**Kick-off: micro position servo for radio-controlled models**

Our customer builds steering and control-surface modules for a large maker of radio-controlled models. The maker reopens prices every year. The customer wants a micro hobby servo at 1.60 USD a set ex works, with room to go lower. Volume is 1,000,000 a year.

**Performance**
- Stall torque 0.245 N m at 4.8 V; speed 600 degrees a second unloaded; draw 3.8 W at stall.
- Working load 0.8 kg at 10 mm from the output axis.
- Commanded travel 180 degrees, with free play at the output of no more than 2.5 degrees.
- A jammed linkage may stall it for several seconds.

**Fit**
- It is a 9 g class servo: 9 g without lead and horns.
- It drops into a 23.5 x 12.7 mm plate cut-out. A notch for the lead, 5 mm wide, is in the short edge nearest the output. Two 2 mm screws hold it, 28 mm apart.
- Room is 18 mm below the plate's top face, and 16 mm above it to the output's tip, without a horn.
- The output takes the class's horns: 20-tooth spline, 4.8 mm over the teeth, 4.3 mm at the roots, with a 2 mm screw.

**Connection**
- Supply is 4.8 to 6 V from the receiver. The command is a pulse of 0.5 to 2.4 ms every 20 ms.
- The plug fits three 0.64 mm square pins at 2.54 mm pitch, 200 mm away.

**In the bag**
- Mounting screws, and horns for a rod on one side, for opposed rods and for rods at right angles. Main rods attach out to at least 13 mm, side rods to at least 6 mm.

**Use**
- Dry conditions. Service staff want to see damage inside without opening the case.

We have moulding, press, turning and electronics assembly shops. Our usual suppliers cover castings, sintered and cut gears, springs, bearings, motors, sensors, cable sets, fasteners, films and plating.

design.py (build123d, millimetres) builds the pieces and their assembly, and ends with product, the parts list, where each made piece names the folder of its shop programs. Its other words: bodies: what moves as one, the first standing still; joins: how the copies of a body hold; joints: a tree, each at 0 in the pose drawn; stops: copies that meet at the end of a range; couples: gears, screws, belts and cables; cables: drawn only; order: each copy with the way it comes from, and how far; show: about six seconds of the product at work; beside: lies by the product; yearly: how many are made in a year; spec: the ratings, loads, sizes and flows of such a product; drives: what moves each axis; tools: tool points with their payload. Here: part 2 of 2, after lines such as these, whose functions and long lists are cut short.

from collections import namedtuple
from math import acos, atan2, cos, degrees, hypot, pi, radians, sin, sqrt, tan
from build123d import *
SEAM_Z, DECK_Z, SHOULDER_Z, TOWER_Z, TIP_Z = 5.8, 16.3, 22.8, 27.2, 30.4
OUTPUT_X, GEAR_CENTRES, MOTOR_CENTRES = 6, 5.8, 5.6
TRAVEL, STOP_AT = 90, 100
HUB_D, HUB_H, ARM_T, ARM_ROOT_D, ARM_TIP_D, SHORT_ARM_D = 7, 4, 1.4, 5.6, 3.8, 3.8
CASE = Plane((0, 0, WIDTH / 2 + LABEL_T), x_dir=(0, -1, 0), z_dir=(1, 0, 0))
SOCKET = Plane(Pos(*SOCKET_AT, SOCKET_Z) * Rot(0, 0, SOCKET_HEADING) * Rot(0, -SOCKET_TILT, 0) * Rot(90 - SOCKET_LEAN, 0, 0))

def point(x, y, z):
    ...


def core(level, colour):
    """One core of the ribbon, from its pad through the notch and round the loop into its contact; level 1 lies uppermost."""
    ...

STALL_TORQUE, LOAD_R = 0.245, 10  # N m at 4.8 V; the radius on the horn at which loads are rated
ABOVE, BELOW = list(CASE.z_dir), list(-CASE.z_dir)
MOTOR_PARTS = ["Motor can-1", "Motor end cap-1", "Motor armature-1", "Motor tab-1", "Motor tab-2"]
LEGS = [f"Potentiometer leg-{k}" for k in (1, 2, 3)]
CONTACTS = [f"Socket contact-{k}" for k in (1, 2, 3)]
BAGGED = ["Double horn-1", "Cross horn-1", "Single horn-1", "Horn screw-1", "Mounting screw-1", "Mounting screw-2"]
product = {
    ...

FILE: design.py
    # The motor is rated with 4.8 V at its tabs. Bridge and lead add 0.3 ohm to its 4.5, and at stall the controller cuts the duty to 89%.
    # That leaves 0.89 A and 1.4 mN m, and x 260 x 0.675 gives 0.245 N m for 3.8 W. On 6 V it cuts the duty further, so the torque is no higher.
    # 28900 rpm / 260 gives 667 degrees a second, of which gear friction may take a tenth.
    "drives": [{"joint": "output", "by": ["Motor can-1", "Motor armature-1"], "rated": 0.08, "peak": STALL_TORQUE, "speed": 600, "brake": False}],
    "tools": [{"on": "Output gear-1", "at": point(OUTPUT_X - LOAD_R, 0, TIP_Z + ARM_T / 2), "payload_kg": 0.8}],
    # One rail: 4.8 V (6 V at most) from the receiver, 0.8 A at stall and 2 A in a reversal, by the red and brown cores to J1 of the board.
    # The cores are 28 AWG, soldered into J1 and crimped into the socket's contacts. Diode D1 feeds the controller and the sensor 0.6 V lower.
    # Command: 0.5 to 2.4 ms pulses by the yellow core to the controller U1. The drive stops when they end; there is no brake or stop button.
    # Motor: the 2.9 A bridge Q1 to Q4, by two tabs soldered into the board. After two seconds of stall the controller halves the drive.
    # Sensor: the potentiometer, by three legs; its wiper goes to U1, whose program closes the loop.
    "cables": [core(1, "#f8d020 plastic"), core(0, "#f04818 plastic"), core(-1, "#6e3a22 plastic")],
    "order": [
        {"put": ["Middle shell-1"]},
        {"put": ["Gear pin-1"], "from": ABOVE, "travel": 10},
        {"group": "motor", "steps": [{"put": MOTOR_PARTS}, {"put": ["Motor pinion-1"], "from": ABOVE, "travel": 5}]},
        {"put": ["@motor"], "from": BELOW, "travel": 20},
        {"put": ["Potentiometer body-1", "Potentiometer rotor-1", *LEGS], "from": ABOVE, "travel": 20},
        {"put": ["First gear-1"], "from": ABOVE, "travel": 15},
        {"put": ["Second gear-1"], "from": ABOVE, "travel": 15},
        {"put": ["Third gear-1"], "from": ABOVE, "travel": 15},
        {"put": ["Output gear-1"], "from": ABOVE, "travel": 15},
        {"put": ["Top shell-1"], "from": ABOVE, "travel": 20},
        {"put": ["Control board-1"], "from": BELOW, "travel": 10},
        {"put": ["Bottom cover-1"], "from": BELOW, "travel": 10},
        {"put": [f"Case screw-{k}" for k in (1, 2, 3, 4)], "from": BELOW, "travel": 25},
        {"put": ["Label-1"], "from": list(-CASE.y_dir), "travel": 5},
        {"put": ["Label-2"], "from": list(CASE.y_dir), "travel": 5},
        {"put": ["Socket housing-1"], "from": [0, 0, 1], "travel": 15},
        {"put": CONTACTS, "from": list(-SOCKET.x_dir), "travel": 15},
        {"put": BAGGED, "from": [0, 0, 1], "travel": 15},
    ],
    "beside": BAGGED,
    "show": [{"move": {"output": angle}, "seconds": seconds} for angle, seconds in ((TRAVEL, 1), (-TRAVEL, 2), (TRAVEL / 2, 1.4), (-TRAVEL / 2, 1), (0, 0.6))],
    "spec": {"grams": 9, "volts": 4.8, "watts": 3.8, "loads": [{"joint": "output", "newton_metres": STALL_TORQUE}]},
}
